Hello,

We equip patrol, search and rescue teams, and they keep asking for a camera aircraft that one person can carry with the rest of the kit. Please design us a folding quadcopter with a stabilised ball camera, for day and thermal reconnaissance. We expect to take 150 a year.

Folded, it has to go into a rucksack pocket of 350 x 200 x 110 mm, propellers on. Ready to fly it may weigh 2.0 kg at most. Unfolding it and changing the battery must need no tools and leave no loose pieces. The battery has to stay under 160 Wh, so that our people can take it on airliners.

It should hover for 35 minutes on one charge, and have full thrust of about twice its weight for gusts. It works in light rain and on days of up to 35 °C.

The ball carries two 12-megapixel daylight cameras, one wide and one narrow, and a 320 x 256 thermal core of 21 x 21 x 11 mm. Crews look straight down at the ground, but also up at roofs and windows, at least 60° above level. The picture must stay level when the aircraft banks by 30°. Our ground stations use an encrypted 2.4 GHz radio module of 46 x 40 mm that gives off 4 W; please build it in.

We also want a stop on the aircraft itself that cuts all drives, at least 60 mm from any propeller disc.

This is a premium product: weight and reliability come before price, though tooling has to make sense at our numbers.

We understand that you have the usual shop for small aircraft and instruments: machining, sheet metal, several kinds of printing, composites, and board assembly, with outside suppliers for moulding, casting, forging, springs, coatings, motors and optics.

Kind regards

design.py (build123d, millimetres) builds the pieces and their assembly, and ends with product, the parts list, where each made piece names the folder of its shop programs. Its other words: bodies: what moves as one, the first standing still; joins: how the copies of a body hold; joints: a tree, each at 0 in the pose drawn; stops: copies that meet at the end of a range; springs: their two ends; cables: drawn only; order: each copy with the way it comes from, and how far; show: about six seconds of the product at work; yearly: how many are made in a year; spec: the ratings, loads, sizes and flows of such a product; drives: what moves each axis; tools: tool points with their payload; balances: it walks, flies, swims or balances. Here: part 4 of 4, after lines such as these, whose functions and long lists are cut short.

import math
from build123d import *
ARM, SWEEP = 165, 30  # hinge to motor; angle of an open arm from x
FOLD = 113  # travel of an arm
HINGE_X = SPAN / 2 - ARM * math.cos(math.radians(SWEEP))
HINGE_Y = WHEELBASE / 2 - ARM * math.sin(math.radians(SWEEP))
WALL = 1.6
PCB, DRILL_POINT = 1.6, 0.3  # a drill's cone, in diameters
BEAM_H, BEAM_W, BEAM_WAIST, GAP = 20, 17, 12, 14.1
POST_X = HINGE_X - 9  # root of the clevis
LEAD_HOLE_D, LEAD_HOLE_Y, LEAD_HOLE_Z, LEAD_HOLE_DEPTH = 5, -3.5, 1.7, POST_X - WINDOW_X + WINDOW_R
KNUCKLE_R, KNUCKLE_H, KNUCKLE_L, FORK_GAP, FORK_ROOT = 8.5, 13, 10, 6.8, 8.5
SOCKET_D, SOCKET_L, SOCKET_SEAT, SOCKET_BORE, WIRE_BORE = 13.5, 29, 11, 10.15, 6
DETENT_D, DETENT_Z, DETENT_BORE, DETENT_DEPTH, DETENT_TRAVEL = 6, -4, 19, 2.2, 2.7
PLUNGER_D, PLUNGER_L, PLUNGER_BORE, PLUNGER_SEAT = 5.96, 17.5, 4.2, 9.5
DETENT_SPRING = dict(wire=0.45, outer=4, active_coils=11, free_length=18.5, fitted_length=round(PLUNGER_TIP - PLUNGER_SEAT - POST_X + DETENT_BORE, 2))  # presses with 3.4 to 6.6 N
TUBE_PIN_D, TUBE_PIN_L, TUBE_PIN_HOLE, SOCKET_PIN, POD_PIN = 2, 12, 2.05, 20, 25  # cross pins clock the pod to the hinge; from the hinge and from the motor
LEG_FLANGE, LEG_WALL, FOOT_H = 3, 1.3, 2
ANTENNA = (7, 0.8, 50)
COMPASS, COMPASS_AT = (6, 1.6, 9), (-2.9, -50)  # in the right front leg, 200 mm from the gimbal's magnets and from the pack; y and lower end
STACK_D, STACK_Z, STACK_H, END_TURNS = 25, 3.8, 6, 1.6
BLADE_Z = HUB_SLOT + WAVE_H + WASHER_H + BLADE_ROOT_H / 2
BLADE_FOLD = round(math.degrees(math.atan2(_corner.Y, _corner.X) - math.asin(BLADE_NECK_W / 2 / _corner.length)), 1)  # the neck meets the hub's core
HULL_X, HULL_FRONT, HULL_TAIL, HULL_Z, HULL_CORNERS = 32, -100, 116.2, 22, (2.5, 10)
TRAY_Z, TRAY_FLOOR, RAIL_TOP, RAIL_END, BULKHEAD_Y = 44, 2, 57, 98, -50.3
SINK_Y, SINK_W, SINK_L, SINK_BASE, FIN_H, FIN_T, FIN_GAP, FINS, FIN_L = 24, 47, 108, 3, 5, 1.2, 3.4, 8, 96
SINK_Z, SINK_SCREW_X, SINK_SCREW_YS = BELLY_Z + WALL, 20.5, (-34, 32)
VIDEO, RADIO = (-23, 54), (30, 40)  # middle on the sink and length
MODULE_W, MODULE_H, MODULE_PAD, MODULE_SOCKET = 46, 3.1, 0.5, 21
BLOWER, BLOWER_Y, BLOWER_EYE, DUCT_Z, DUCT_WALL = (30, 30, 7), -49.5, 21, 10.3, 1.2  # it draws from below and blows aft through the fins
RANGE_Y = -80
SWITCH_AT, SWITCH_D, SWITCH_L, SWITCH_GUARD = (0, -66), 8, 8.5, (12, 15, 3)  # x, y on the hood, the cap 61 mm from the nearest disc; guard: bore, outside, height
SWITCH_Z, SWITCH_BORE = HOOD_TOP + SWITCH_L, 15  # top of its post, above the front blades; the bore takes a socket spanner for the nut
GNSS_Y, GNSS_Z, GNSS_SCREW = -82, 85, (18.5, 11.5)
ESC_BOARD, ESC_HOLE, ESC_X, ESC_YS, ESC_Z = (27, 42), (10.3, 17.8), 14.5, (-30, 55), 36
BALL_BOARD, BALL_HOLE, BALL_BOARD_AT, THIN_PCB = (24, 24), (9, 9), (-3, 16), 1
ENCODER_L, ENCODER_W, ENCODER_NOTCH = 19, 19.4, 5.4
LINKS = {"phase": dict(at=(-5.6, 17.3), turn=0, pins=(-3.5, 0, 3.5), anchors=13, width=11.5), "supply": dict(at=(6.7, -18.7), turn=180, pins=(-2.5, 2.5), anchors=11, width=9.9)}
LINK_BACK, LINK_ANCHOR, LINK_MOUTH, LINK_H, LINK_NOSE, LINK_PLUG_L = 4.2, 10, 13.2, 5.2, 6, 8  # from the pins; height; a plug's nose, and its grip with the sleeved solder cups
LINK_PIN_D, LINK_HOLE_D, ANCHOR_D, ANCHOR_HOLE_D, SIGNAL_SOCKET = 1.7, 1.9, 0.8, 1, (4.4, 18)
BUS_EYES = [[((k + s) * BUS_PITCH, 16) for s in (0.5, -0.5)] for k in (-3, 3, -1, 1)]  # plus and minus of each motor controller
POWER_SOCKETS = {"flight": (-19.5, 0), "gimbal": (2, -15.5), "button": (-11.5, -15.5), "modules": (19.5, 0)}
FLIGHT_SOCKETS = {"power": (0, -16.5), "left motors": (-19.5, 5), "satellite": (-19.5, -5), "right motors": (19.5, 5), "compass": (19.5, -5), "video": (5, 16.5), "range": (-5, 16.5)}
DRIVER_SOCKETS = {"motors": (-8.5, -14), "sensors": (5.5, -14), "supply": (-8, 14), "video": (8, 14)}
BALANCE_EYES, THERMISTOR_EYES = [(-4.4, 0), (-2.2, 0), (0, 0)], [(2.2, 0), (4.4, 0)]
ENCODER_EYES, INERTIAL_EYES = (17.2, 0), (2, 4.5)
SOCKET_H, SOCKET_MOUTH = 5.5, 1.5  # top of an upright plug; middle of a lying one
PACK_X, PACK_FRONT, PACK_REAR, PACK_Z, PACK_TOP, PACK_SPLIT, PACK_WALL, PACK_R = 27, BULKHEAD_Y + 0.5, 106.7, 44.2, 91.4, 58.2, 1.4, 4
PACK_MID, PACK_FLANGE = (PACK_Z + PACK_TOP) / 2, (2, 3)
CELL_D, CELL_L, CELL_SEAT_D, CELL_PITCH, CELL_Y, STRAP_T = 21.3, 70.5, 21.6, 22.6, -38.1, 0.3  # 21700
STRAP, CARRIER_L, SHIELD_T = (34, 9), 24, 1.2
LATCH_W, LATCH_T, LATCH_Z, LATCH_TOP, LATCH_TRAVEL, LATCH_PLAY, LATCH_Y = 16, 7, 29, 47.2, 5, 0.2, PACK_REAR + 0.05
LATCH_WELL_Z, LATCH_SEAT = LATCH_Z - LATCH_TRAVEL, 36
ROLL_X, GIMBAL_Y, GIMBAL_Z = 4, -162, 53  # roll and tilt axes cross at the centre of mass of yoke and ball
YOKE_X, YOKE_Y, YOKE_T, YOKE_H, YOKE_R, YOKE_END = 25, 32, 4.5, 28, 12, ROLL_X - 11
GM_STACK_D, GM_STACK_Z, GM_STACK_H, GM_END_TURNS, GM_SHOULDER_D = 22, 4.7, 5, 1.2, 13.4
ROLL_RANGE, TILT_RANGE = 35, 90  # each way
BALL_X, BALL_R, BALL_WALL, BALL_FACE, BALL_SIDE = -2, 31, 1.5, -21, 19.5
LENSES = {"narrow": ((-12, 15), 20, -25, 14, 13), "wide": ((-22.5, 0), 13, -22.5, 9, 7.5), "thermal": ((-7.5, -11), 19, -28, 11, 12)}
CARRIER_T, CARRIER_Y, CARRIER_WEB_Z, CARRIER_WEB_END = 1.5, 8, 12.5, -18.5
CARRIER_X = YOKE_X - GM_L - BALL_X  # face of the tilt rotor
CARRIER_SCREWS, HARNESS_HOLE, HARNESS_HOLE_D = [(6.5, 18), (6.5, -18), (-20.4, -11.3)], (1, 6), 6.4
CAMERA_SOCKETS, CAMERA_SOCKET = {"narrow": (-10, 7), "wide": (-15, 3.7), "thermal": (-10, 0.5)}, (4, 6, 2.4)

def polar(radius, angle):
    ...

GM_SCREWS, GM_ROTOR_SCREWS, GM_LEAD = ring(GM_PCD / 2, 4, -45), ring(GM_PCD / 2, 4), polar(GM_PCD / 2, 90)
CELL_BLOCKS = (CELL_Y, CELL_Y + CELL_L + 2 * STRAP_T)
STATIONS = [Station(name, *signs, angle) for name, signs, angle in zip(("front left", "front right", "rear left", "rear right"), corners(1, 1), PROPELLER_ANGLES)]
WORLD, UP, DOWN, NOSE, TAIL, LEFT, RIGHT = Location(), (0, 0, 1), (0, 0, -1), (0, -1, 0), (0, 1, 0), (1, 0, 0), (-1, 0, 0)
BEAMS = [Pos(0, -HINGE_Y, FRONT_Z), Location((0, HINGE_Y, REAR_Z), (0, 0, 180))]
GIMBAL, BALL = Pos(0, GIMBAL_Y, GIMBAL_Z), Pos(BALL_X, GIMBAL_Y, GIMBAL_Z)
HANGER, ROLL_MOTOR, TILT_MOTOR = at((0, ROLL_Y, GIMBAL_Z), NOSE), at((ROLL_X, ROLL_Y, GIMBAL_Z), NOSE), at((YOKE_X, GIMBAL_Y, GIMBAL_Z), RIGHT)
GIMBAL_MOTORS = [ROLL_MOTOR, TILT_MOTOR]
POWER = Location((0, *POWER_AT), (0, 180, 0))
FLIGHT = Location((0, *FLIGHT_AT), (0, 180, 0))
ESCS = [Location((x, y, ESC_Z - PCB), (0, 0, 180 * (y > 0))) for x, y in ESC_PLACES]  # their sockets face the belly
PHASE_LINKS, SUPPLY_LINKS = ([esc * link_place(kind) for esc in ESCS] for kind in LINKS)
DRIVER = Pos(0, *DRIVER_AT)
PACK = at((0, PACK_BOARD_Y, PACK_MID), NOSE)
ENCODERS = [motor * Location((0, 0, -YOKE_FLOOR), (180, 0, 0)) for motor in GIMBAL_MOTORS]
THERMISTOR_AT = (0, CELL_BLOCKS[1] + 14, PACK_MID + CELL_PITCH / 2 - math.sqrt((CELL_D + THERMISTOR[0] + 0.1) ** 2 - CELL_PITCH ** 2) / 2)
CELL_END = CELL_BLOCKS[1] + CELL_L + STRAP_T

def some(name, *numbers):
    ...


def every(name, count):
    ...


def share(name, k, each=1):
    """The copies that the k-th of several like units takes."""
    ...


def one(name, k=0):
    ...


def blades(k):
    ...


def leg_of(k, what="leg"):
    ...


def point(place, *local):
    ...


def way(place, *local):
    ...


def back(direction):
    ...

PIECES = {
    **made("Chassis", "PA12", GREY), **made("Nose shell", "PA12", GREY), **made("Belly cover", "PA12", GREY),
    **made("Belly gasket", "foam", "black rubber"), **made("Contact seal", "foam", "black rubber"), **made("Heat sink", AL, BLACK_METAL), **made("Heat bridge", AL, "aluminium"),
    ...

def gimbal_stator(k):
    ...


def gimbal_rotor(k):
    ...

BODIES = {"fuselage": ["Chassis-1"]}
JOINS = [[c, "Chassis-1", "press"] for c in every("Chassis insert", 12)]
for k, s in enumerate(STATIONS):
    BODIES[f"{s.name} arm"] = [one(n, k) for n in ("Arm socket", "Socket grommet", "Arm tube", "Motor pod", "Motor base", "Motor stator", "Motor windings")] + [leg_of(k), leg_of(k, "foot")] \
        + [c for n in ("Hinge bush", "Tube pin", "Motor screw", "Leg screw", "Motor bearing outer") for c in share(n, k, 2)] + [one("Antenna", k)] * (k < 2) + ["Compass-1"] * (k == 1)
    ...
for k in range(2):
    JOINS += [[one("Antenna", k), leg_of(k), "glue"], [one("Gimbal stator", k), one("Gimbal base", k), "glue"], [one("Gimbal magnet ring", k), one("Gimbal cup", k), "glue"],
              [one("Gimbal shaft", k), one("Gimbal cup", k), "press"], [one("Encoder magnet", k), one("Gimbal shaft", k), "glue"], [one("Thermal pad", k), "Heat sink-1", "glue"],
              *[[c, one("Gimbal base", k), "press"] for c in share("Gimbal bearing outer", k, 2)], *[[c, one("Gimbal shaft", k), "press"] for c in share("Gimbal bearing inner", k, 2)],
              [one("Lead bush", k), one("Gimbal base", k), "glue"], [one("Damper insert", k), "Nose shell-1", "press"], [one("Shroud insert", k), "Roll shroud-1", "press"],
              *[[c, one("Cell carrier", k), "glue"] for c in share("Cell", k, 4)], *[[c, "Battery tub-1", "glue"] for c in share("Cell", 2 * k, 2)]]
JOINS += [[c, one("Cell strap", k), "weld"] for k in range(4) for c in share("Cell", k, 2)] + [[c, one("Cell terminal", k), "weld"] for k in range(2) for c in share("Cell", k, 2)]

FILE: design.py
JOINS += [[one("Cell strap", k), one("Cell strap", k + 2), "weld"] for k in range(2)] + [[c, "Battery board-1", "solder"] for c in every("Cell terminal", 2)]
JOINS += [[c, "Cell bridge-1", "weld"] for c in share("Cell", 1, 4)] + [[c, "Ball rear-1", "press"] for c in every("Ball insert", 7)]
JOINS += [[f"{name.capitalize()} window-1", "Ball front-1", "glue"] for name in LENSES] + [["Ball vent-1", "Ball rear-1", "glue"]]
JOINS += [["Cup plug-1", "Gimbal cup-2", "glue"]] + [["Ball seal-1", c, "glue"] for c in ("Ball front-1", "Ball rear-1", "Gimbal cup-2")] + [["Sink seal-1", c, "glue"] for c in ("Ball front-1", "Ball heat sink-1")]
JOINS += [["Battery lid-1", "Battery tub-1", "glue"], ["Cell cushion-1", "Cell bridge-1", "glue"], ["Battery socket-1", "Battery board-1", "solder"], ["Battery plug-1", "Power board-1", "solder"],
          ["Range sensor-1", "Belly cover-1", "glue"], ["Tilt shroud-1", "Gimbal base-2", "glue"], ["Tilt weight-1", "Ball rear-1", "glue"], ["Carrier bush-1", "Camera carrier-1", "glue"],
          ["Gap pad-1", "Heat bridge-1", "glue"], ["Blower-1", "Belly cover-1", "glue"], ["Contact seal-1", "Chassis-1", "glue"], ["Compass-1", "Front leg-2", "glue"], ["Cell thermistor-1", "Cell-7", "glue"],
          *[["Cell shield-1", c, "glue"] for c in every("Cell terminal", 2)]]
BODIES["latch"] = ["Battery latch-1", "Latch screw-1"]
BODIES["battery"] = ["Battery tub-1", "Battery lid-1", "Cell bridge-1", "Cell cushion-1", "Battery board-1", "Battery socket-1", *every("Cell carrier", 2), *every("Cell", 8), *every("Cell strap", 4),
                     *every("Cell terminal", 2), "Cell shield-1", "Cell thermistor-1"]
BODIES["yoke"] = ["Yoke-1", "Yoke cover-1", "Tilt shroud-1", *every("Yoke screw", 4), *every("Yoke cover screw", 2), *gimbal_rotor(0), *gimbal_stator(1)]
BODIES["ball"] = ["Camera carrier-1", "Ball heat sink-1", "Ball rear-1", "Ball front-1", "Inertial board-1", "Tilt weight-1", "Carrier grommet-1", "Carrier bush-1", *gimbal_rotor(1),
                  *[f"{name.capitalize()} {what}-1" for name in LENSES for what in ("camera", "window")], *every("Tilt rotor screw", 3), *every("Ball sink screw", 2),
                  *every("Camera screw", 6), *every("Ball insert", 7), *every("Carrier screw", 3), *every("Inertial screw", 2), *every("Ball screw", 4),
                  "Ball seal-1", "Sink seal-1", "Ball vent-1", "Cup plug-1"]


# ---- Joints
def parked(s):
    """The hub across its arm and both blades laid toward the hinge, as they are before an arm folds."""
    across = (90 - s.azimuth + s.heading + 90) % 180 - 90
    first = 1 if (s.azimuth - s.heading + across) % 360 == 90 else -1
    return {f"{s.name} rotor": across * s.sense, **{f"{s.name} blade {n + 1}": turn * (97 if turn == s.sense else 84) for n, turn in enumerate((first, -first))}}


JOINTS, STOPS, SPRINGS, DRIVES = [], [], [], []
for k, s in enumerate(STATIONS):
    fold, lock, rotor, socket_copy = f"{s.name} fold", f"{s.name} lock", f"{s.name} rotor", one("Arm socket", k)
    JOINTS += [{"name": fold, "type": "hinge", "on": "fuselage", "moves": f"{s.name} arm", "at": point(s.hinge, 0, 0, 0), "axis": [0, 0, s.sense], "range": [0, FOLD],
                "after": {**parked(s), lock: DETENT_TRAVEL}, "lifted": True, "holds_by": [one("Detent plunger", k), socket_copy]},
               {"name": lock, "type": "slide", "on": "fuselage", "moves": f"{s.name} plunger", "at": point(s.detent, 0, 0, -PLUNGER_SEAT), "axis": [-s.sx, 0, 0], "range": [0, DETENT_TRAVEL]},
               {"name": rotor, "type": "hinge", "on": f"{s.name} arm", "moves": f"{s.name} propeller", "at": point(s.motor, 0, 0, STACK_Z), "axis": [0, 0, s.sense]}]
    STOPS += [{"joint": fold, "at": end, "between": [socket_copy, one("Stop pin", 4 * (k // 2) + (s.sense < 0) + 2 * (end > 0))]} for end in (0, FOLD)]
    STOPS += [{"joint": lock, "at": 0, "between": [one("Detent plunger", k), socket_copy]}, {"joint": lock, "at": DETENT_TRAVEL, "between": [one("Detent stud", k), one("Hinge beam", k // 2)]}]
    for n, pivot in enumerate(s.pivots):
        name = f"{s.name} blade {n + 1}"
        JOINTS += [{"name": name, "type": "hinge", "on": f"{s.name} propeller", "moves": name, "at": point(pivot, 0, 0, BLADE_Z), "axis": list(UP), "range": [-BLADE_FOLD, BLADE_FOLD],
                    "holds_by": [one("Blade washer", 4 * k + 2 * n), blades(k)[n]]}]  # the wave washer keeps a blade parked; the spin draws it out
        STOPS += [{"joint": name, "at": end, "between": [blades(k)[n], one("Propeller hub", k)]} for end in (-BLADE_FOLD, BLADE_FOLD)]
    SPRINGS += [{"copy": one("Detent spring", k), "from": ["fuselage", point(s.detent, 0, 0, -PLUNGER_SEAT - DETENT_SPRING["fitted_length"])], "to": [f"{s.name} plunger", point(s.detent, 0, 0, -PLUNGER_SEAT)]}]
    DRIVES += [{"joint": rotor, "by": [one("Motor stator", k), one("Motor magnet ring", k)], "rated": 0.1, "peak": 0.14, "speed": 7400 * 6, "brake": False}]
LATCH_AXIS = (0, LATCH_Y + LATCH_T / 2)
JOINTS += [{"name": "gimbal roll", "type": "hinge", "on": "fuselage", "moves": "yoke", "at": point(ROLL_MOTOR, 0, 0, GM_STACK_Z), "axis": list(NOSE), "range": [-ROLL_RANGE, ROLL_RANGE]},
           {"name": "gimbal tilt", "type": "hinge", "on": "yoke", "moves": "ball", "at": point(TILT_MOTOR, 0, 0, GM_STACK_Z), "axis": list(RIGHT), "range": [-TILT_RANGE, TILT_RANGE]},
           {"name": "battery latch", "type": "slide", "on": "fuselage", "moves": "latch", "at": [*LATCH_AXIS, LATCH_SEAT], "axis": list(DOWN), "range": [0, LATCH_TRAVEL]},
           {"name": "battery slide", "type": "slide", "on": "fuselage", "moves": "battery", "at": [0, 0, PACK_Z], "axis": list(TAIL), "range": [0, RAIL_END - PACK_FRONT], "comes_out": True,
            "after": {"battery latch": LATCH_TRAVEL}, "holds_by": ["Battery latch-1", "Battery tub-1"]}]
STOPS += [{"joint": "battery latch", "at": end, "between": [copy, "Chassis-1"]} for end, copy in ((0, "Latch screw-1"), (LATCH_TRAVEL, "Battery latch-1"))]
STOPS += [{"joint": "battery slide", "at": 0, "between": ["Battery tub-1", "Chassis-1"]}]
SPRINGS += [{"copy": "Latch spring-1", "from": ["fuselage", [*LATCH_AXIS, LATCH_WELL_Z]], "to": ["latch", [*LATCH_AXIS, LATCH_SEAT]]}]
DRIVES += [{"joint": f"gimbal {name}", "by": [one("Gimbal stator", k), one("Gimbal magnet ring", k)], "rated": 0.022, "peak": 0.03, "speed": 90, "brake": False} for k, name in enumerate(("roll", "tilt"))]


# ---- Order of assembly
def put(names, direction=None, travel=20, **more):
    return {"put": [names] if isinstance(names, str) else names, **({"from": list(direction), "travel": travel} if direction else {}), **more}


def group(name, steps, direction=None, travel=20, **more):
    return [{"group": name, "steps": steps}, put(f"@{name}", direction, travel, **more)]


def motor_steps(name, kind, k, axis, rotor_steps, after):
    """Upper bearing and stator go on the base. The rotor is built aside and pressed home while a tube, through the empty lower seat, backs the inner ring.
    The lower bearing comes last, pushed by both rings at once, with the base gripped by its flange and the shaft's end on the anvil: no force passes the balls."""
    outer, inner = share(f"{kind} bearing outer", k, 2), share(f"{kind} bearing inner", k, 2)
    return [put(one(f"{kind} base", k)), put([outer[1], inner[1]], axis, 8), put([one(f"{kind} stator", k), one(f"{kind} windings", k)], axis, 15),
            *group(f"{name} rotor", rotor_steps, axis, 25), put([outer[0], inner[0]], back(axis), 8), *after]


def arm_steps(k):
    s = STATIONS[k]
    along = way(s.hinge, 1, 0, 0)
    bell_steps = [put(one("Motor bell", k)), put(one("Motor shaft", k), DOWN, 12), put(one("Motor magnet ring", k), DOWN, 25)]
    motor = motor_steps(s.name, "Motor", k, UP, bell_steps, [put(one("Motor clip", k), way(s.rotor, -1, 0, 0), 8)])
    upper, lower = share("Hinge bush", k, 2)
    return [put(one("Arm socket", k)), put(upper, UP, 6), put(lower, DOWN, 6), put(one("Socket grommet", k), along, 25), put(one("Arm tube", k), along, 25),
            put(one("Motor pod", k), along, 30), put(share("Tube pin", k, 2), way(s.hinge, 0, 1, 0), 15),
            *group(f"{s.name} motor", motor, UP, 15), put(share("Motor screw", k, 2), DOWN, 12),
            *group(f"{s.name} leg", [put(leg_of(k)), put(leg_of(k, "foot"), DOWN, 5), *[put("Compass-1", UP, 50)] * (k == 1), *[put(one("Antenna", k), UP, 65)] * (k < 2)], DOWN, 10),
            put(share("Leg screw", k, 2), DOWN, 12)]


def beam_steps(n):
    steps = [put(one("Hinge beam", n)), put(share("Stop pin", n, 4), UP, 22)]
    for k in (2 * n, 2 * n + 1):
        s, out = STATIONS[k], (STATIONS[k].sx, 0, 0)
        steps += [put(one("Beam grommet", k), out, 28), put(one("Detent spring", k), out, 35), put(one("Detent plunger", k), out, 35), put(one("Detent stud", k), DOWN, 10),
                  *group(f"{s.name} arm", arm_steps(k), out, 25), *[put(c, end, 10) for c, end in zip(share("Hinge pin", k, 2), (UP, DOWN))]]
    return steps


def propeller_steps(k):
    s, steps = STATIONS[k], [put(one("Propeller hub", k))]
    for n, pivot in enumerate(s.pivots):
        lower, upper = share("Blade washer", 2 * k + n, 2)
        steps += [*[put(c, way(pivot, 1, 0, 0), 15) for c in (one("Blade wave washer", 2 * k + n), lower, blades(k)[n])], put(upper, way(pivot, 0, 1, 0), 15)]
    return [*group(f"{s.name} propeller", [*steps, put(share("Blade screw", k, 2), UP, 12)], UP, 8), put(share("Hub screw", k, 2), UP, 20)]


def gimbal_motor_steps(k):
    place, name = GIMBAL_MOTORS[k], ("roll", "tilt")[k]
    axis = way(place, 0, 0, 1)
    cup_steps = [put(one("Gimbal cup", k)), put(one("Gimbal shaft", k), back(axis), 15), put(one("Gimbal magnet ring", k), back(axis), 15)]
    return motor_steps(name, "Gimbal", k, axis, cup_steps, [put(one("Preload washer", k), back(axis), 6), put(one("Gimbal clip", k), way(place, -1, 0, 0), 12), put(one("Encoder magnet", k), back(axis), 5)])


def encoder_steps(k, outward):
    return [put(share("Gimbal base screw", k, 2), outward, 10), put(one("Lead bush", k), outward, 10), put(one("Encoder board", k), outward, 8), put(share("Encoder screw", k, 2), outward, 10)]


BALL_STEPS = [*gimbal_motor_steps(1), put("Cup plug-1", RIGHT, 6), put("Tilt shroud-1", LEFT, 14),
              *group("carrier", [put("Camera carrier-1"), put("Carrier grommet-1", TAIL, 5), put("Carrier bush-1", RIGHT, 3),
                                 put("Ball heat sink-1", NOSE, 15), put(every("Ball sink screw", 2), LEFT, 8)], RIGHT, 6), put(every("Tilt rotor screw", 3), RIGHT, 8),
              *[put(f"{name.capitalize()} camera-1", NOSE, 10) for name in LENSES], put(every("Camera screw", 6), TAIL, 8),
              *group("ball rear", [put("Ball rear-1"), put(every("Ball insert", 7), NOSE, 20), put("Ball vent-1", path=[[-4, 0, 0], [0, 0, 6], [0, -25, 0]]), put("Tilt weight-1", NOSE, 30),
                                   put("Inertial board-1", NOSE, 25), put(every("Inertial screw", 2), NOSE, 30)], TAIL, 25),
              put(every("Carrier screw", 3), NOSE, 40), *group("ball front", [put("Ball front-1"), put([f"{name.capitalize()} window-1" for name in LENSES], NOSE, 8)], NOSE, 32),
              put(every("Ball screw", 4), NOSE, 25), put("Ball seal-1", in_place="poured"), put("Sink seal-1", in_place="poured")]
GIMBAL_STEPS = [*gimbal_motor_steps(0), put("Yoke-1", NOSE, 6), put(every("Yoke screw", 4), NOSE, 12),
                *group("ball", BALL_STEPS, path=[[-5, 0, 0], [0, -70, 0]]), *encoder_steps(1, LEFT), put("Yoke cover-1", LEFT, 4), put(every("Yoke cover screw", 2), LEFT, 8),
                *group("roll shroud", [put("Roll shroud-1"), put(every("Shroud insert", 2), TAIL, 6)], TAIL, 25), put("Gimbal hanger-1", TAIL, 75), *encoder_steps(0, TAIL),
                put("Roll cover-1", TAIL, 10), put(every("Roll cover screw", 2), TAIL, 12)]
NOSE_STEPS = [put("Nose shell-1"), put("Arming button-1", UP, 14), put("Button nut-1", DOWN, 35), put(every("Damper insert", 2), DOWN, 6), put("Satellite receiver-1", DOWN, 20), put(every("Receiver screw", 4), DOWN, 12),
              put(every("Damper", 4), DOWN, 14), put(every("Damper nut", 2), UP, 6)]
BELLY_STEPS = [put("Belly cover-1"), put("Blower-1", UP, 15), put("Heat sink-1", UP, 15), put(every("Sink screw", 4), DOWN, 8), put(every("Thermal pad", 2), UP, 10),
               put(["Video computer-1", "Radio-1"], UP, 10), put(every("Module screw", 8), UP, 12), put("Range sensor-1", UP, 10), put("Gimbal driver-1", UP, 10), put(every("Driver screw", 4), UP, 10),
               put("Belly gasket-1", UP, 10)]
# Each block of cells is welded by itself; then the blocks are joined by their straps' tabs, and the board is soldered on, all before the pack goes into its tub
CELL_STEPS = [put("Cell carrier-1"), put(some("Cell", 1, 2), DOWN, 15), put(some("Cell", 3, 4), UP, 15), put(every("Cell terminal", 2), NOSE, 5), put(share("Cell strap", 0, 2), TAIL, 5),
              *group("rear cells", [put("Cell carrier-2"), put(some("Cell", 5, 6), DOWN, 15), put(some("Cell", 7, 8), UP, 15), put("Cell thermistor-1", NOSE, 22),
                                    put(share("Cell strap", 1, 2), NOSE, 5), put("Cell bridge-1", TAIL, 5), put("Cell cushion-1", TAIL, 5)], TAIL, 10),
              put("Cell shield-1", NOSE, 10), *group("battery board", [put("Battery board-1"), put("Battery socket-1", NOSE, 5)], NOSE, 10)]
BATTERY_STEPS = [put("Battery tub-1"), *group("cells", CELL_STEPS, UP, 20), put("Battery lid-1", UP, 45)]
CONTROLLER_STEPS = [step for k, s in enumerate(STATIONS)
                    for step in group(f"{s.name} controller", [put(one("Motor controller", k)), put([one("Phase socket", k), one("Supply socket", k)], DOWN, 5)], DOWN, 20)]
PLUG_STEPS = [put(one(f"{kind} plug", k), path=[way(link, 0, -LINK_NOSE - 0.5, 0), [0, 0, -20]]) for kind, links in (("Supply", SUPPLY_LINKS), ("Phase", PHASE_LINKS)) for k, link in enumerate(links)]
ORDER = [put("Chassis-1"), put(every("Chassis insert", 4), UP, 6), put(some("Chassis insert", *range(5, 13)), DOWN, 6), put("Hull grommet-1", NOSE, 5), put("Contact seal-1", TAIL, 5),
         *group("front arms", beam_steps(0), UP, 30), put(share("Beam screw", 0, 4), DOWN, 45), *group("rear arms", beam_steps(1), DOWN, 25), put(share("Beam screw", 1, 4), UP, 25),
         put("Heat bridge-1", DOWN, 45), put(every("Bridge screw", 2), DOWN, 45), put("Gap pad-1", DOWN, 25),
         *group("power board", [put("Power board-1"), put("Battery plug-1", UP, 5)], DOWN, 40), *CONTROLLER_STEPS, put(every("Board screw", 12), DOWN, 30), *PLUG_STEPS,
         *group("flight controller", [put("Flight controller-1"), put(every("Controller pad", 4), DOWN, 6), put(every("Controller sleeve", 4), DOWN, 8)], DOWN, 20), put(every("Controller screw", 4), DOWN, 25),
         *group("nose", NOSE_STEPS, UP, 60), put(every("Shell screw", 4), UP, 22), *group("gimbal", GIMBAL_STEPS, DOWN, 75), put(every("Damper screw", 4), DOWN, 10),
         # The belly comes last, when all leads hang in the open bay
         *group("belly", BELLY_STEPS, DOWN, 15), put(every("Belly screw", 8), DOWN, 14),
         *[step for k in range(4) for step in propeller_steps(k)],
         *group("battery", BATTERY_STEPS, TAIL, 170), put("Latch spring-1", UP, 25), put("Battery latch-1", UP, 20), put("Latch screw-1", TAIL, 10)]


# ---- Cables
# Rails
#   14.4 V, 14 A in hover, 46 A at full thrust: eight cells, 4 in series -> battery board (fuse, monitor, balancing) -> blade connector -> power board (fuse, main switch with soft start, shunt)
#   9 V, 1 A: converter on the power board -> gimbal driver; 9 V, 0.05 A: a regulator on each motor controller -> its gate drivers
#   5 V, 2.4 A: converter on the power board -> video computer and radio; on from the video computer to cameras and blower
#   5 V, 0.4 A: a converter of its own on the power board -> flight controller; on to receiver, compass and range sensor
#   3.3 V, 0.3 A: regulators on flight controller, motor controllers and gimbal driver; from the last to both encoders and the inertial board
# Loads
#   rotor motors: each its motor controller, whose shunt and comparator limit it to 11 A; three thin-wall, finely stranded 18 AWG leads through tube, hinge and beam to a plug; position from the back voltage, no brake
#   motor controllers: a pair of thin-wall 18 AWG leads each from the power board to a plug; a two-way signal lead from the flight controller
#   gimbal motors, 0.5 A; their encoders; inertial board: gimbal driver, fine leads of three or four cores through grommet, hollow shafts and yoke
#   three cameras: video computer, USB on micro-coax by the same way, plugged at both ends
#   antennas in the front legs: radio, coax through the front arms; compass: flight controller, a shielded lead through the right front arm
#   satellite receiver, range sensor, video computer: flight controller; radio, gimbal driver and blower: video computer
#   cell voltages and cell thermistor: battery board, which reports them over the two data blades; in flight it warns, and does not switch off
#   arming button: power board; a pack goes in with the aircraft off, one press closes the main switch, the next cuts drives and all else
# Leads that cross the belly's joint lie in a bight, so that they are plugged with the cover held 40 mm off the hull
# The plugs of the phase leads are soldered on once these are through the beam; the fine leads' contacts are pushed into their housings once through the shafts
BEND = 3.5  # radius in diameters
PHASE_D, COAX_D, SIGNAL_D = 1.5, 1.1, 0.9
LANE_X = HULL_X - WALL - 1.1  # along the hull's sides
LINK_Z, HEAVY_Z = ESC_Z - PCB - LINK_H / 2, 28.1  # heights of the heavy leads: at their plugs, and under them
RISER_Y, BUNDLE = -71.5, [*[polar(0.88, angle) for angle in (150, 270, 30)], polar(1.45, 210), polar(1.4, 330)]  # three phases, coax and compass lead in a beam's grommet


def cable(d, colour, *stretches):
    """A stretch is a body and its corner points; the corners are rounded."""
    bends = [(body, Vector(*p)) for body, *points in stretches for p in points]
    ways = [(b - a).normalized() for (_, a), (_, b) in zip(bends, bends[1:])]
    through = [(*bends[0], ways[0])]
    for (body, corner), before, after in zip(bends[1:], ways, ways[1:]):
        half = math.radians(before.get_angle(after)) / 2
        if half > 0.01:
            reach, rise = BEND * d * math.tan(half), BEND * d * (1 / math.cos(half) - 1)
            middle = [(body, corner + (after - before).normalized() * rise, (before + after).normalized())] * (half > 0.3)
            through += [(body, corner - before * reach, before), *middle, (body, corner + after * reach, after)]
        else:
            through += [(body, corner, after)]
    through += [(*bends[-1], ways[-1])]
    return {"d": d, "finish": f"{colour} rubber", "through": [[body, [round(v, 3) for v in p], [round(v, 4) for v in w]] for body, p, w in through]}


def moved(place, dx=0, dy=0, dz=0):
    return [place[0] + dx, place[1] + dy, place[2] + dz]


def arm_lead(d, colour, s, place, row, hull, turn, *end):
    """Through the hull, into the beam's window at x = turn, across the fork, and in a row over the tube's pins. place: in the bundle, across and up."""
    across, up = place
    beam, span = BEAMS[s.sy > 0], HINGE_X - POST_X + FORK_ROOT
    skew, fall = 4 / span, LEAD_HOLE_Z / span
    corner, *mouth = (point(beam, s.sense * x, LEAD_HOLE_Y + across, LEAD_HOLE_Z + up) for x in (turn, POST_X - 5, POST_X))
    grommet = [point(s.hinge, along, -s.sense * across, -up) for along in (FORK_ROOT, SOCKET_SEAT + 2)]
    tube = [point(s.hinge, along, s.sense * row, 1.85 - 0.2 * (abs(row) > 2)) for along in (SOCKET_PIN - 2, ARM - POD_PIN + 1)]
    inner, outer = cable(d, colour, ("fuselage", *hull(corner), corner, *mouth)), cable(d, colour, (f"{s.name} arm", *grommet, *tube, *end))
    # The bundle is bonded in both grommets and makes a half turn between them, so that the fold stretches no lead
    leaving, entering = Vector(s.sense, -skew * up, skew * across - fall).normalized(), Vector(1, s.sense * skew * up, -skew * across).normalized()
    inner["through"][-1][2], outer["through"][0][2] = way(beam, *leaving), way(s.hinge, *entering)
    return {**inner, "through": inner["through"] + outer["through"]}


def down_leg(s, flank, *end):
    """From the pod's sleeve, beside the motor screw, into the leg."""
    return [point(s.motor, x, flank * y, z) for x, y, z in ((-18.5, 2.4, 0.4), (-14, 2.4, -0.2), (-12.6, 2.8, -5.75), (-7.5, 3.8, -5.75), (-0.6, 3.6, -5.75), *end)]


def plug_end(link, x):
    return point(link, x, -LINK_MOUTH - LINK_PLUG_L, -LINK_H / 2)


def phase_lead(k, n):
    s, row = STATIONS[k], (1 - n) * 1.6
    start = sorted((plug_end(PHASE_LINKS[k], x) for x in LINKS["phase"]["pins"]), key=lambda p: abs(p[0]))[n]
    riser = s.sx * (24 + 1.55 * n)

    def forward(corner):
        aside = [(start[0], -44.5 - n, LINK_Z - 0.3), (riser, 0.8 * n - 62, LINK_Z - 0.3), (riser, RISER_Y, LINK_Z - 0.3)]
        return [start, moved(start, dy=-3), *aside, (riser, RISER_Y, 50), (corner[0], RISER_Y, corner[2])]

    def aft(corner):
        return [start, moved(start, dy=4), (corner[0], HINGE_Y - BEAM_W / 2 - 6, LINK_Z + 0.4), (corner[0], HINGE_Y - BEAM_W / 2 - 1, corner[2])]

    turn = (18.4 if s.sy < 0 or s.sx > 0 else 8.5) + 1.7 * n
    return arm_lead(PHASE_D, ("black", "red", "yellow")[n], s, BUNDLE[n], row, forward if s.sy < 0 else aft, turn, point(s.motor, 1.4 - STACK_D / 2, s.sense * row, 1.85))


def module_socket(module, sx, dy):
    return [sx * MODULE_SOCKET, SINK_Y + module[0] + dy, SINK_Z + SINK_BASE + MODULE_H + SOCKET_MOUTH]


def antenna_lead(k):
    s, socket = STATIONS[k], module_socket(RADIO, STATIONS[k].sx, 0)
    lane, rise = s.sx * LANE_X, RISER_Y - 3.5

    def hull(corner):
        bight = [(s.sx * 27, *socket[1:]), (lane, 73.5, 25), (lane, 73.5, 40)]
        return [socket, *bight, (lane, rise, 40), (s.sx * 28.5, rise, 49), (s.sx * 17, rise + 1, 62), (corner[0], rise + 1, corner[2])]

    return arm_lead(COAX_D, "grey", s, BUNDLE[3], 2.95, hull, 15, *down_leg(s, s.sense, (0, 1, -14), (0, 1, ANTENNA[2] + FOOT_H - s.z)))


def compass_lead():
    s = STATIONS[1]

    def hull(corner):
        return [*to_flight("compass"), (-21.5, -4, 26.3), (-28.3, -22, 26.3), (-28.3, -52, 29.5), (-28.3, -66.5, 29.5), (-28.3, -66.5, 50), (corner[0], -68, 66), (corner[0], -71, corner[2])]

    return arm_lead(SIGNAL_D, "blue", s, BUNDLE[4], -2.95, hull, 24, *down_leg(s, -s.sense, (0, 3, -14), (0, -COMPASS_AT[0], COMPASS_AT[1] + COMPASS[2])))


def supply_lead(k, pole):
    """Plus (pole 0) or minus, from its eye in the power board to the plug of a motor controller: in front by a loop, to the rear down the middle."""
    s, eye, end = STATIONS[k], point(POWER, *BUS_EYES[k][pole], PCB), plug_end(SUPPLY_LINKS[k], LINKS["supply"]["pins"][pole])
    if s.sy < 0:
        lane, loop = end[0] - (17.3, 10.6)[pole], end[1] + (11.7, 10)[pole]
        way_there = [(lane, -38, HEAVY_Z), (lane, loop, HEAVY_Z), (end[0], loop, HEAVY_Z), moved(end, dy=2.5)]
    else:
        lane = (1.5 if s.sx > 0 else -3.2) + 1.7 * pole
        spread = [(lane, 40 - 0.7 * pole, HEAVY_Z), (end[0], 48, LINK_Z)] if s.sx > 0 else [(lane, 33 + 1.5 * pole, HEAVY_Z), (end[0] + 7 - 3.5 * pole, 40 + 0.7 * pole, HEAVY_Z), (end[0], 46.5, LINK_Z)]
        way_there = [(lane, -42, HEAVY_Z), *spread]
    return cable(PHASE_D, ("red", "black")[pole], ("fuselage", eye, (*eye[:2], HEAVY_Z), (eye[0], eye[1] + 7.5, HEAVY_Z), *way_there, end))


def upright(place, socket, dx=0, dy=0, rise=BEND * SIGNAL_D):
    """The top of a plug and the first corner above it."""
    return [point(place, socket[0] + dx, socket[1] + dy, PCB + SOCKET_H + h) for h in (0, rise)]

def to_flight(name, dy=0):
    return upright(FLIGHT, FLIGHT_SOCKETS[name], dy=dy)


def signal_lead(k):
    s, start = STATIONS[k], upright(ESCS[k] * Location((0, 0, PCB), (180, 0, 0)), (SIGNAL_SOCKET[0], -SIGNAL_SOCKET[1]))
    end = to_flight(f"{'left' if s.sx > 0 else 'right'} motors", s.sy)
    return cable(SIGNAL_D, "white", ("fuselage", *start, (s.sx * 16.5, (start[1][1] + end[1][1]) / 2, start[1][2]), *end[::-1]))


def to_module(module, sx, dy, lane, turn):
    """Aft past a module's socket, and back to it in a bight."""
    socket = module_socket(module, sx, dy)
    return [(sx * lane, turn, 27.6), (sx * 28.6, turn, 24.8), (sx * 28.4, *socket[1:]), socket]


def gimbal_way(across, up):
    """Up behind the hull's front wall to the roll axis."""
    return [(ROLL_X + across, HULL_FRONT + 5.4 + up, z) for z in (37.4 + 0.6 * up, GIMBAL_Z + up)]


def from_driver(socket, dx, across):
    """A plug of the gimbal driver, and the bight of its lead."""
    top, corner = upright(DRIVER, DRIVER_SOCKETS[socket], dx)
    return [top, corner, (corner[0], -66 + dx, corner[2]), (ROLL_X + across + 0.4 * dx, -66 + dx, 37.9)]


def over_yoke(column, layer):
    """Through the roll shaft and along the yoke's channel to the tilt encoder: the fuselage's and the yoke's points."""
    across, up, inset = 0.3 - 0.95 * layer, 0.95 * column, 1.7 + layer
    x, y, cut = YOKE_X + YOKE_T - inset, YOKE_Y + YOKE_T - inset, YOKE_R + YOKE_T - inset
    bow = [(x - cut + cut * math.cos(a) / math.cos(math.pi / 16), y - cut + cut * math.sin(a) / math.cos(math.pi / 16)) for a in (n * math.pi / 16 for n in (7, 5, 3))]
    fan = 1.9 * column + 0.95 * layer
    return ([*gimbal_way(across, up), point(ROLL_MOTOR, across, up, 2)],
            [point(GIMBAL, *p) for p in ((ROLL_X + across, y, up), *[(*b, up) for b in bow], (YOKE_X + 3.7, YOKE_Y - YOKE_R + 0.5, up), (YOKE_X + 3.9, ENCODER_L - 2.5, fan))])


def into_ball(start, column, layer, *end):
    """On through the tilt shaft; end is from the ball's centre."""
    hull, yoke = over_yoke(column, layer)
    dy, dz, crest = 0.95 * layer - 0.5, 0.95 * column, YOKE_X + YOKE_T + 1.2 + 0.9 * (1 - layer)
    shaft = [point(GIMBAL, *p) for p in ((crest, 10, 1.9 * column), (crest, dy, dz), (YOKE_X - 3, dy, dz))]
    return cable(SIGNAL_D, "black", ("fuselage", *start, *hull), ("yoke", *yoke, *shaft), ("ball", *[point(BALL, *p) for p in ((CARRIER_X - 5, dy, dz), *end)]))


def camera_lead(n, name):
    socket, (x, z) = module_socket(VIDEO, 1, -9 + 2.5 * n), CAMERA_SOCKETS[name]
    start = [socket, (25.5 + n, *socket[1:]), (25.5 + n, -44, 24), (14 + n, -52, 26), (14 + n, -74, 29), (8 + n, -80, 35.5)]
    return into_ball(start, n - 1, 1, (x + 7, 0, z), (x, 0, z))


def pack_lead(colour, eye, *start):
    """From the cells down the channel between them to the battery board."""
    end, lane = point(PACK, *eye, 0), 0.55 * eye[0]
    return cable(SIGNAL_D, colour, ("battery", *start[:2], (lane, start[2], PACK_MID), (lane, CELL_Y + 14, PACK_MID), moved(end, dy=5), end))


def balance_lead(n):
    y, s = ((CELL_BLOCKS[1] - 2 * STRAP_T, -1), (CELL_END - STRAP_T, -1), (CELL_BLOCKS[1] - 2 * STRAP_T, 1))[n]
    z = PACK_MID + s * (CELL_PITCH - STRAP[1] + 1.4) / 2
    return pack_lead(("yellow", "blue", "green")[n], BALANCE_EYES[n], (0, y, z), (0, y - 4, z), y - 14)


GNSS_PLUG = (0, GNSS_Y + GNSS_SCREW[1], GNSS_Z - PCB - SOCKET_H)
BLOWER_LEAD, RANGE_LEAD = (-12, BLOWER_Y + 8, DUCT_Z + BLOWER[2]), (0, RANGE_Y + 6, SINK_Z + 3.6)
THROUGH_CARRIER = [(HARNESS_HOLE[0], y, HARNESS_HOLE[1]) for y in (1, CARRIER_Y + 4.3)]
WINDING = GM_STACK_Z - GM_END_TURNS + 0.3
TILT_MOTOR_WAY, TILT_ENCODER_WAY = over_yoke(-1, 0), over_yoke(0, 0)
CABLES = [
    *[phase_lead(k, n) for k in range(4) for n in range(3)], *[antenna_lead(k) for k in range(2)], compass_lead(),
    *[supply_lead(k, pole) for k in range(4) for pole in range(2)], *[signal_lead(k) for k in range(4)],
    # 5 V and 9 V from the power board
    cable(SIGNAL_D, "red", ("fuselage", *upright(POWER, POWER_SOCKETS["flight"], rise=8.5), (18, -45, 26.6), (0, -18, 26.6), *to_flight("power")[::-1])),
    cable(COAX_D, "red", ("fuselage", *upright(POWER, POWER_SOCKETS["modules"], dy=1.3, rise=7), (-24.3, -50, 27.6), (-24.3, -17, 27.6), *to_module(VIDEO, -1, -14, 20.8, 3))),
    cable(COAX_D, "red", ("fuselage", *upright(POWER, POWER_SOCKETS["modules"], dy=-1.3, rise=8.2), (-25.6, -52, 28.4), (-25.6, -16, 28.4), (-22.6, 0, 28.4), (-22.6, 25, 27.6),
                          *to_module(RADIO, -1, -8, 20.8, 68))),
    cable(SIGNAL_D, "orange", ("fuselage", *upright(POWER, POWER_SOCKETS["gimbal"], rise=5.5), (-2, -78, 29.6), (-15, -78, 29.6), (-15, -66, 32.6), *upright(DRIVER, DRIVER_SOCKETS["supply"], rise=4.5)[::-1])),
    # Sensors, links, blower and arming button
    cable(SIGNAL_D, "blue", ("fuselage", GNSS_PLUG, moved(GNSS_PLUG, dz=-10), (28.3, -66.5, 52), (28.3, -66.5, 29.5), (28.5, -55, 29.5), (28.5, -48, 27.6), (28.5, -20, 26.5), (22, -4, 26.5), *to_flight("satellite")[::-1])),
    cable(SIGNAL_D, "blue", ("fuselage", RANGE_LEAD, moved(RANGE_LEAD, dy=24), (-1.6, -36, 25.7), (-1.6, 46, 25.7), (5, 46, 26.4), *to_flight("range")[::-1])),
    cable(SIGNAL_D, "green", ("fuselage", module_socket(VIDEO, -1, 18.5), moved(module_socket(VIDEO, -1, 18.5), dx=-5), (-26, 30, 26.4), (-26, 41, 26.5), (-5, 41, 26.5), *to_flight("video")[::-1])),
    cable(SIGNAL_D, "green", ("fuselage", module_socket(VIDEO, 1, 18.5), moved(module_socket(VIDEO, 1, 18.5), dx=4.5), moved(module_socket(RADIO, 1, -7), dx=4.5), module_socket(RADIO, 1, -7))),
    cable(SIGNAL_D, "green", ("fuselage", *upright(DRIVER, DRIVER_SOCKETS["video"], rise=4), (14, -63, 32.1), (22.5, -52, 25.5), (24.5, -34, 23.2), moved(module_socket(VIDEO, 1, -16), dx=3.5), module_socket(VIDEO, 1, -16))),
    cable(SIGNAL_D, "red", ("fuselage", BLOWER_LEAD, moved(BLOWER_LEAD, dz=5.9), (-25.5, -34, 23.2), moved(module_socket(VIDEO, -1, -18.5), dx=-4.5), module_socket(VIDEO, -1, -18.5))),
    cable(SIGNAL_D, "white", ("fuselage", (*SWITCH_AT, SWITCH_Z - SWITCH_L), (*SWITCH_AT, 74), (28.3, -68.5, 60), (28.3, -68.5, 27.6), *upright(POWER, POWER_SOCKETS["button"], rise=5)[::-1])),
    # Gimbal: roll motor and encoder, tilt motor and encoder, inertial board, cameras
    cable(SIGNAL_D, "black", ("fuselage", *from_driver("motors", -1.5, -0.9), *gimbal_way(-0.9, 1.7), point(ROLL_MOTOR, -0.9, 1.7, -6), point(ROLL_MOTOR, *GM_LEAD, -5.2), point(ROLL_MOTOR, *GM_LEAD, WINDING))),
    cable(SIGNAL_D, "black", ("fuselage", *from_driver("sensors", 3, 1.6), *gimbal_way(1.6, 0), point(ROLL_MOTOR, 1.6, 0, -6), point(ROLL_MOTOR, 12, 0, -5.2), point(ENCODERS[0], *ENCODER_EYES, THIN_PCB + 0.45))),
    cable(SIGNAL_D, "black", ("fuselage", *from_driver("motors", 1.5, -1.5), *TILT_MOTOR_WAY[0]),
          ("yoke", *TILT_MOTOR_WAY[1], *[point(TILT_MOTOR, *p) for p in ((10, 3, -4.6), (4.6, 4, -4.6), (*GM_LEAD, -4.3), (*GM_LEAD, WINDING))])),
    cable(SIGNAL_D, "black", ("fuselage", *from_driver("sensors", 0, 1.3), *TILT_ENCODER_WAY[0]), ("yoke", *TILT_ENCODER_WAY[1][:-1], point(ENCODERS[1], *ENCODER_EYES, THIN_PCB + 0.45))),
    into_ball(from_driver("sensors", -3, 1.3), 1, 0, *THROUGH_CARRIER, (BALL_BOARD_AT[0] + INERTIAL_EYES[0], BALL_BOARD_AT[1], INERTIAL_EYES[1])),
    *[camera_lead(n, name) for n, name in enumerate(("thermal", "wide", "narrow"))],
    # Battery: balancing leads and thermistor
    *[balance_lead(n) for n in range(3)],
    pack_lead("white", THERMISTOR_EYES[0], THERMISTOR_AT, moved(THERMISTOR_AT, dy=-2.5), THERMISTOR_AT[1] - 10),
]


def spun(turns):
    return {f"{s.name} rotor": 360 * turns for s in STATIONS}


SHOW = [{"move": {**spun(3), "gimbal tilt": -TILT_RANGE}, "seconds": 1.2, "steady": True},
        {"move": {**spun(6), "gimbal tilt": -20, "gimbal roll": 25}, "seconds": 1, "steady": True},
        {"move": {**spun(9), "gimbal tilt": 30, "gimbal roll": -25}, "seconds": 1, "steady": True},
        {"move": {**{f"{s.name} rotor": 3600 + parked(s)[f"{s.name} rotor"] for s in STATIONS}, "gimbal tilt": 0, "gimbal roll": 0}, "seconds": 0.8},
        {"move": {name: angle for s in STATIONS for name, angle in parked(s).items() if "blade" in name}, "seconds": 0.7},
        {"move": {f"{s.name} lock": DETENT_TRAVEL for s in STATIONS}, "seconds": 0.2},
        {"move": {f"{s.name} fold": FOLD for s in STATIONS[2:]}, "seconds": 0.8},
        {"move": {f"{s.name} fold": FOLD for s in STATIONS[:2]}, "seconds": 0.8},
        {"move": {f"{s.name} lock": 0 for s in STATIONS}, "seconds": 0.2}]

product = {
    "name": "Folding reconnaissance quadcopter with ball gimbal",
    "yearly": 150,
    "pieces": PIECES, "bodies": BODIES, "joins": JOINS, "joints": JOINTS, "stops": STOPS, "springs": SPRINGS, "drives": DRIVES,
    "cables": CABLES, "order": ORDER, "show": SHOW, "balances": True,
    "tools": [{"on": "Ball front-1", "at": point(BALL, 0, BALL_FACE, 0), "payload_kg": 0}],
    "spec": {"grams": 1800, "volts": 14.4, "watts": 200, "run_hours": 0.59,  # the watts are an estimate for hover
             "loads": [{"on": one("Motor pod", k), "newtons": 10, "way": list(UP)} for k in (0, 2)]},  # full thrust of one rotor
}
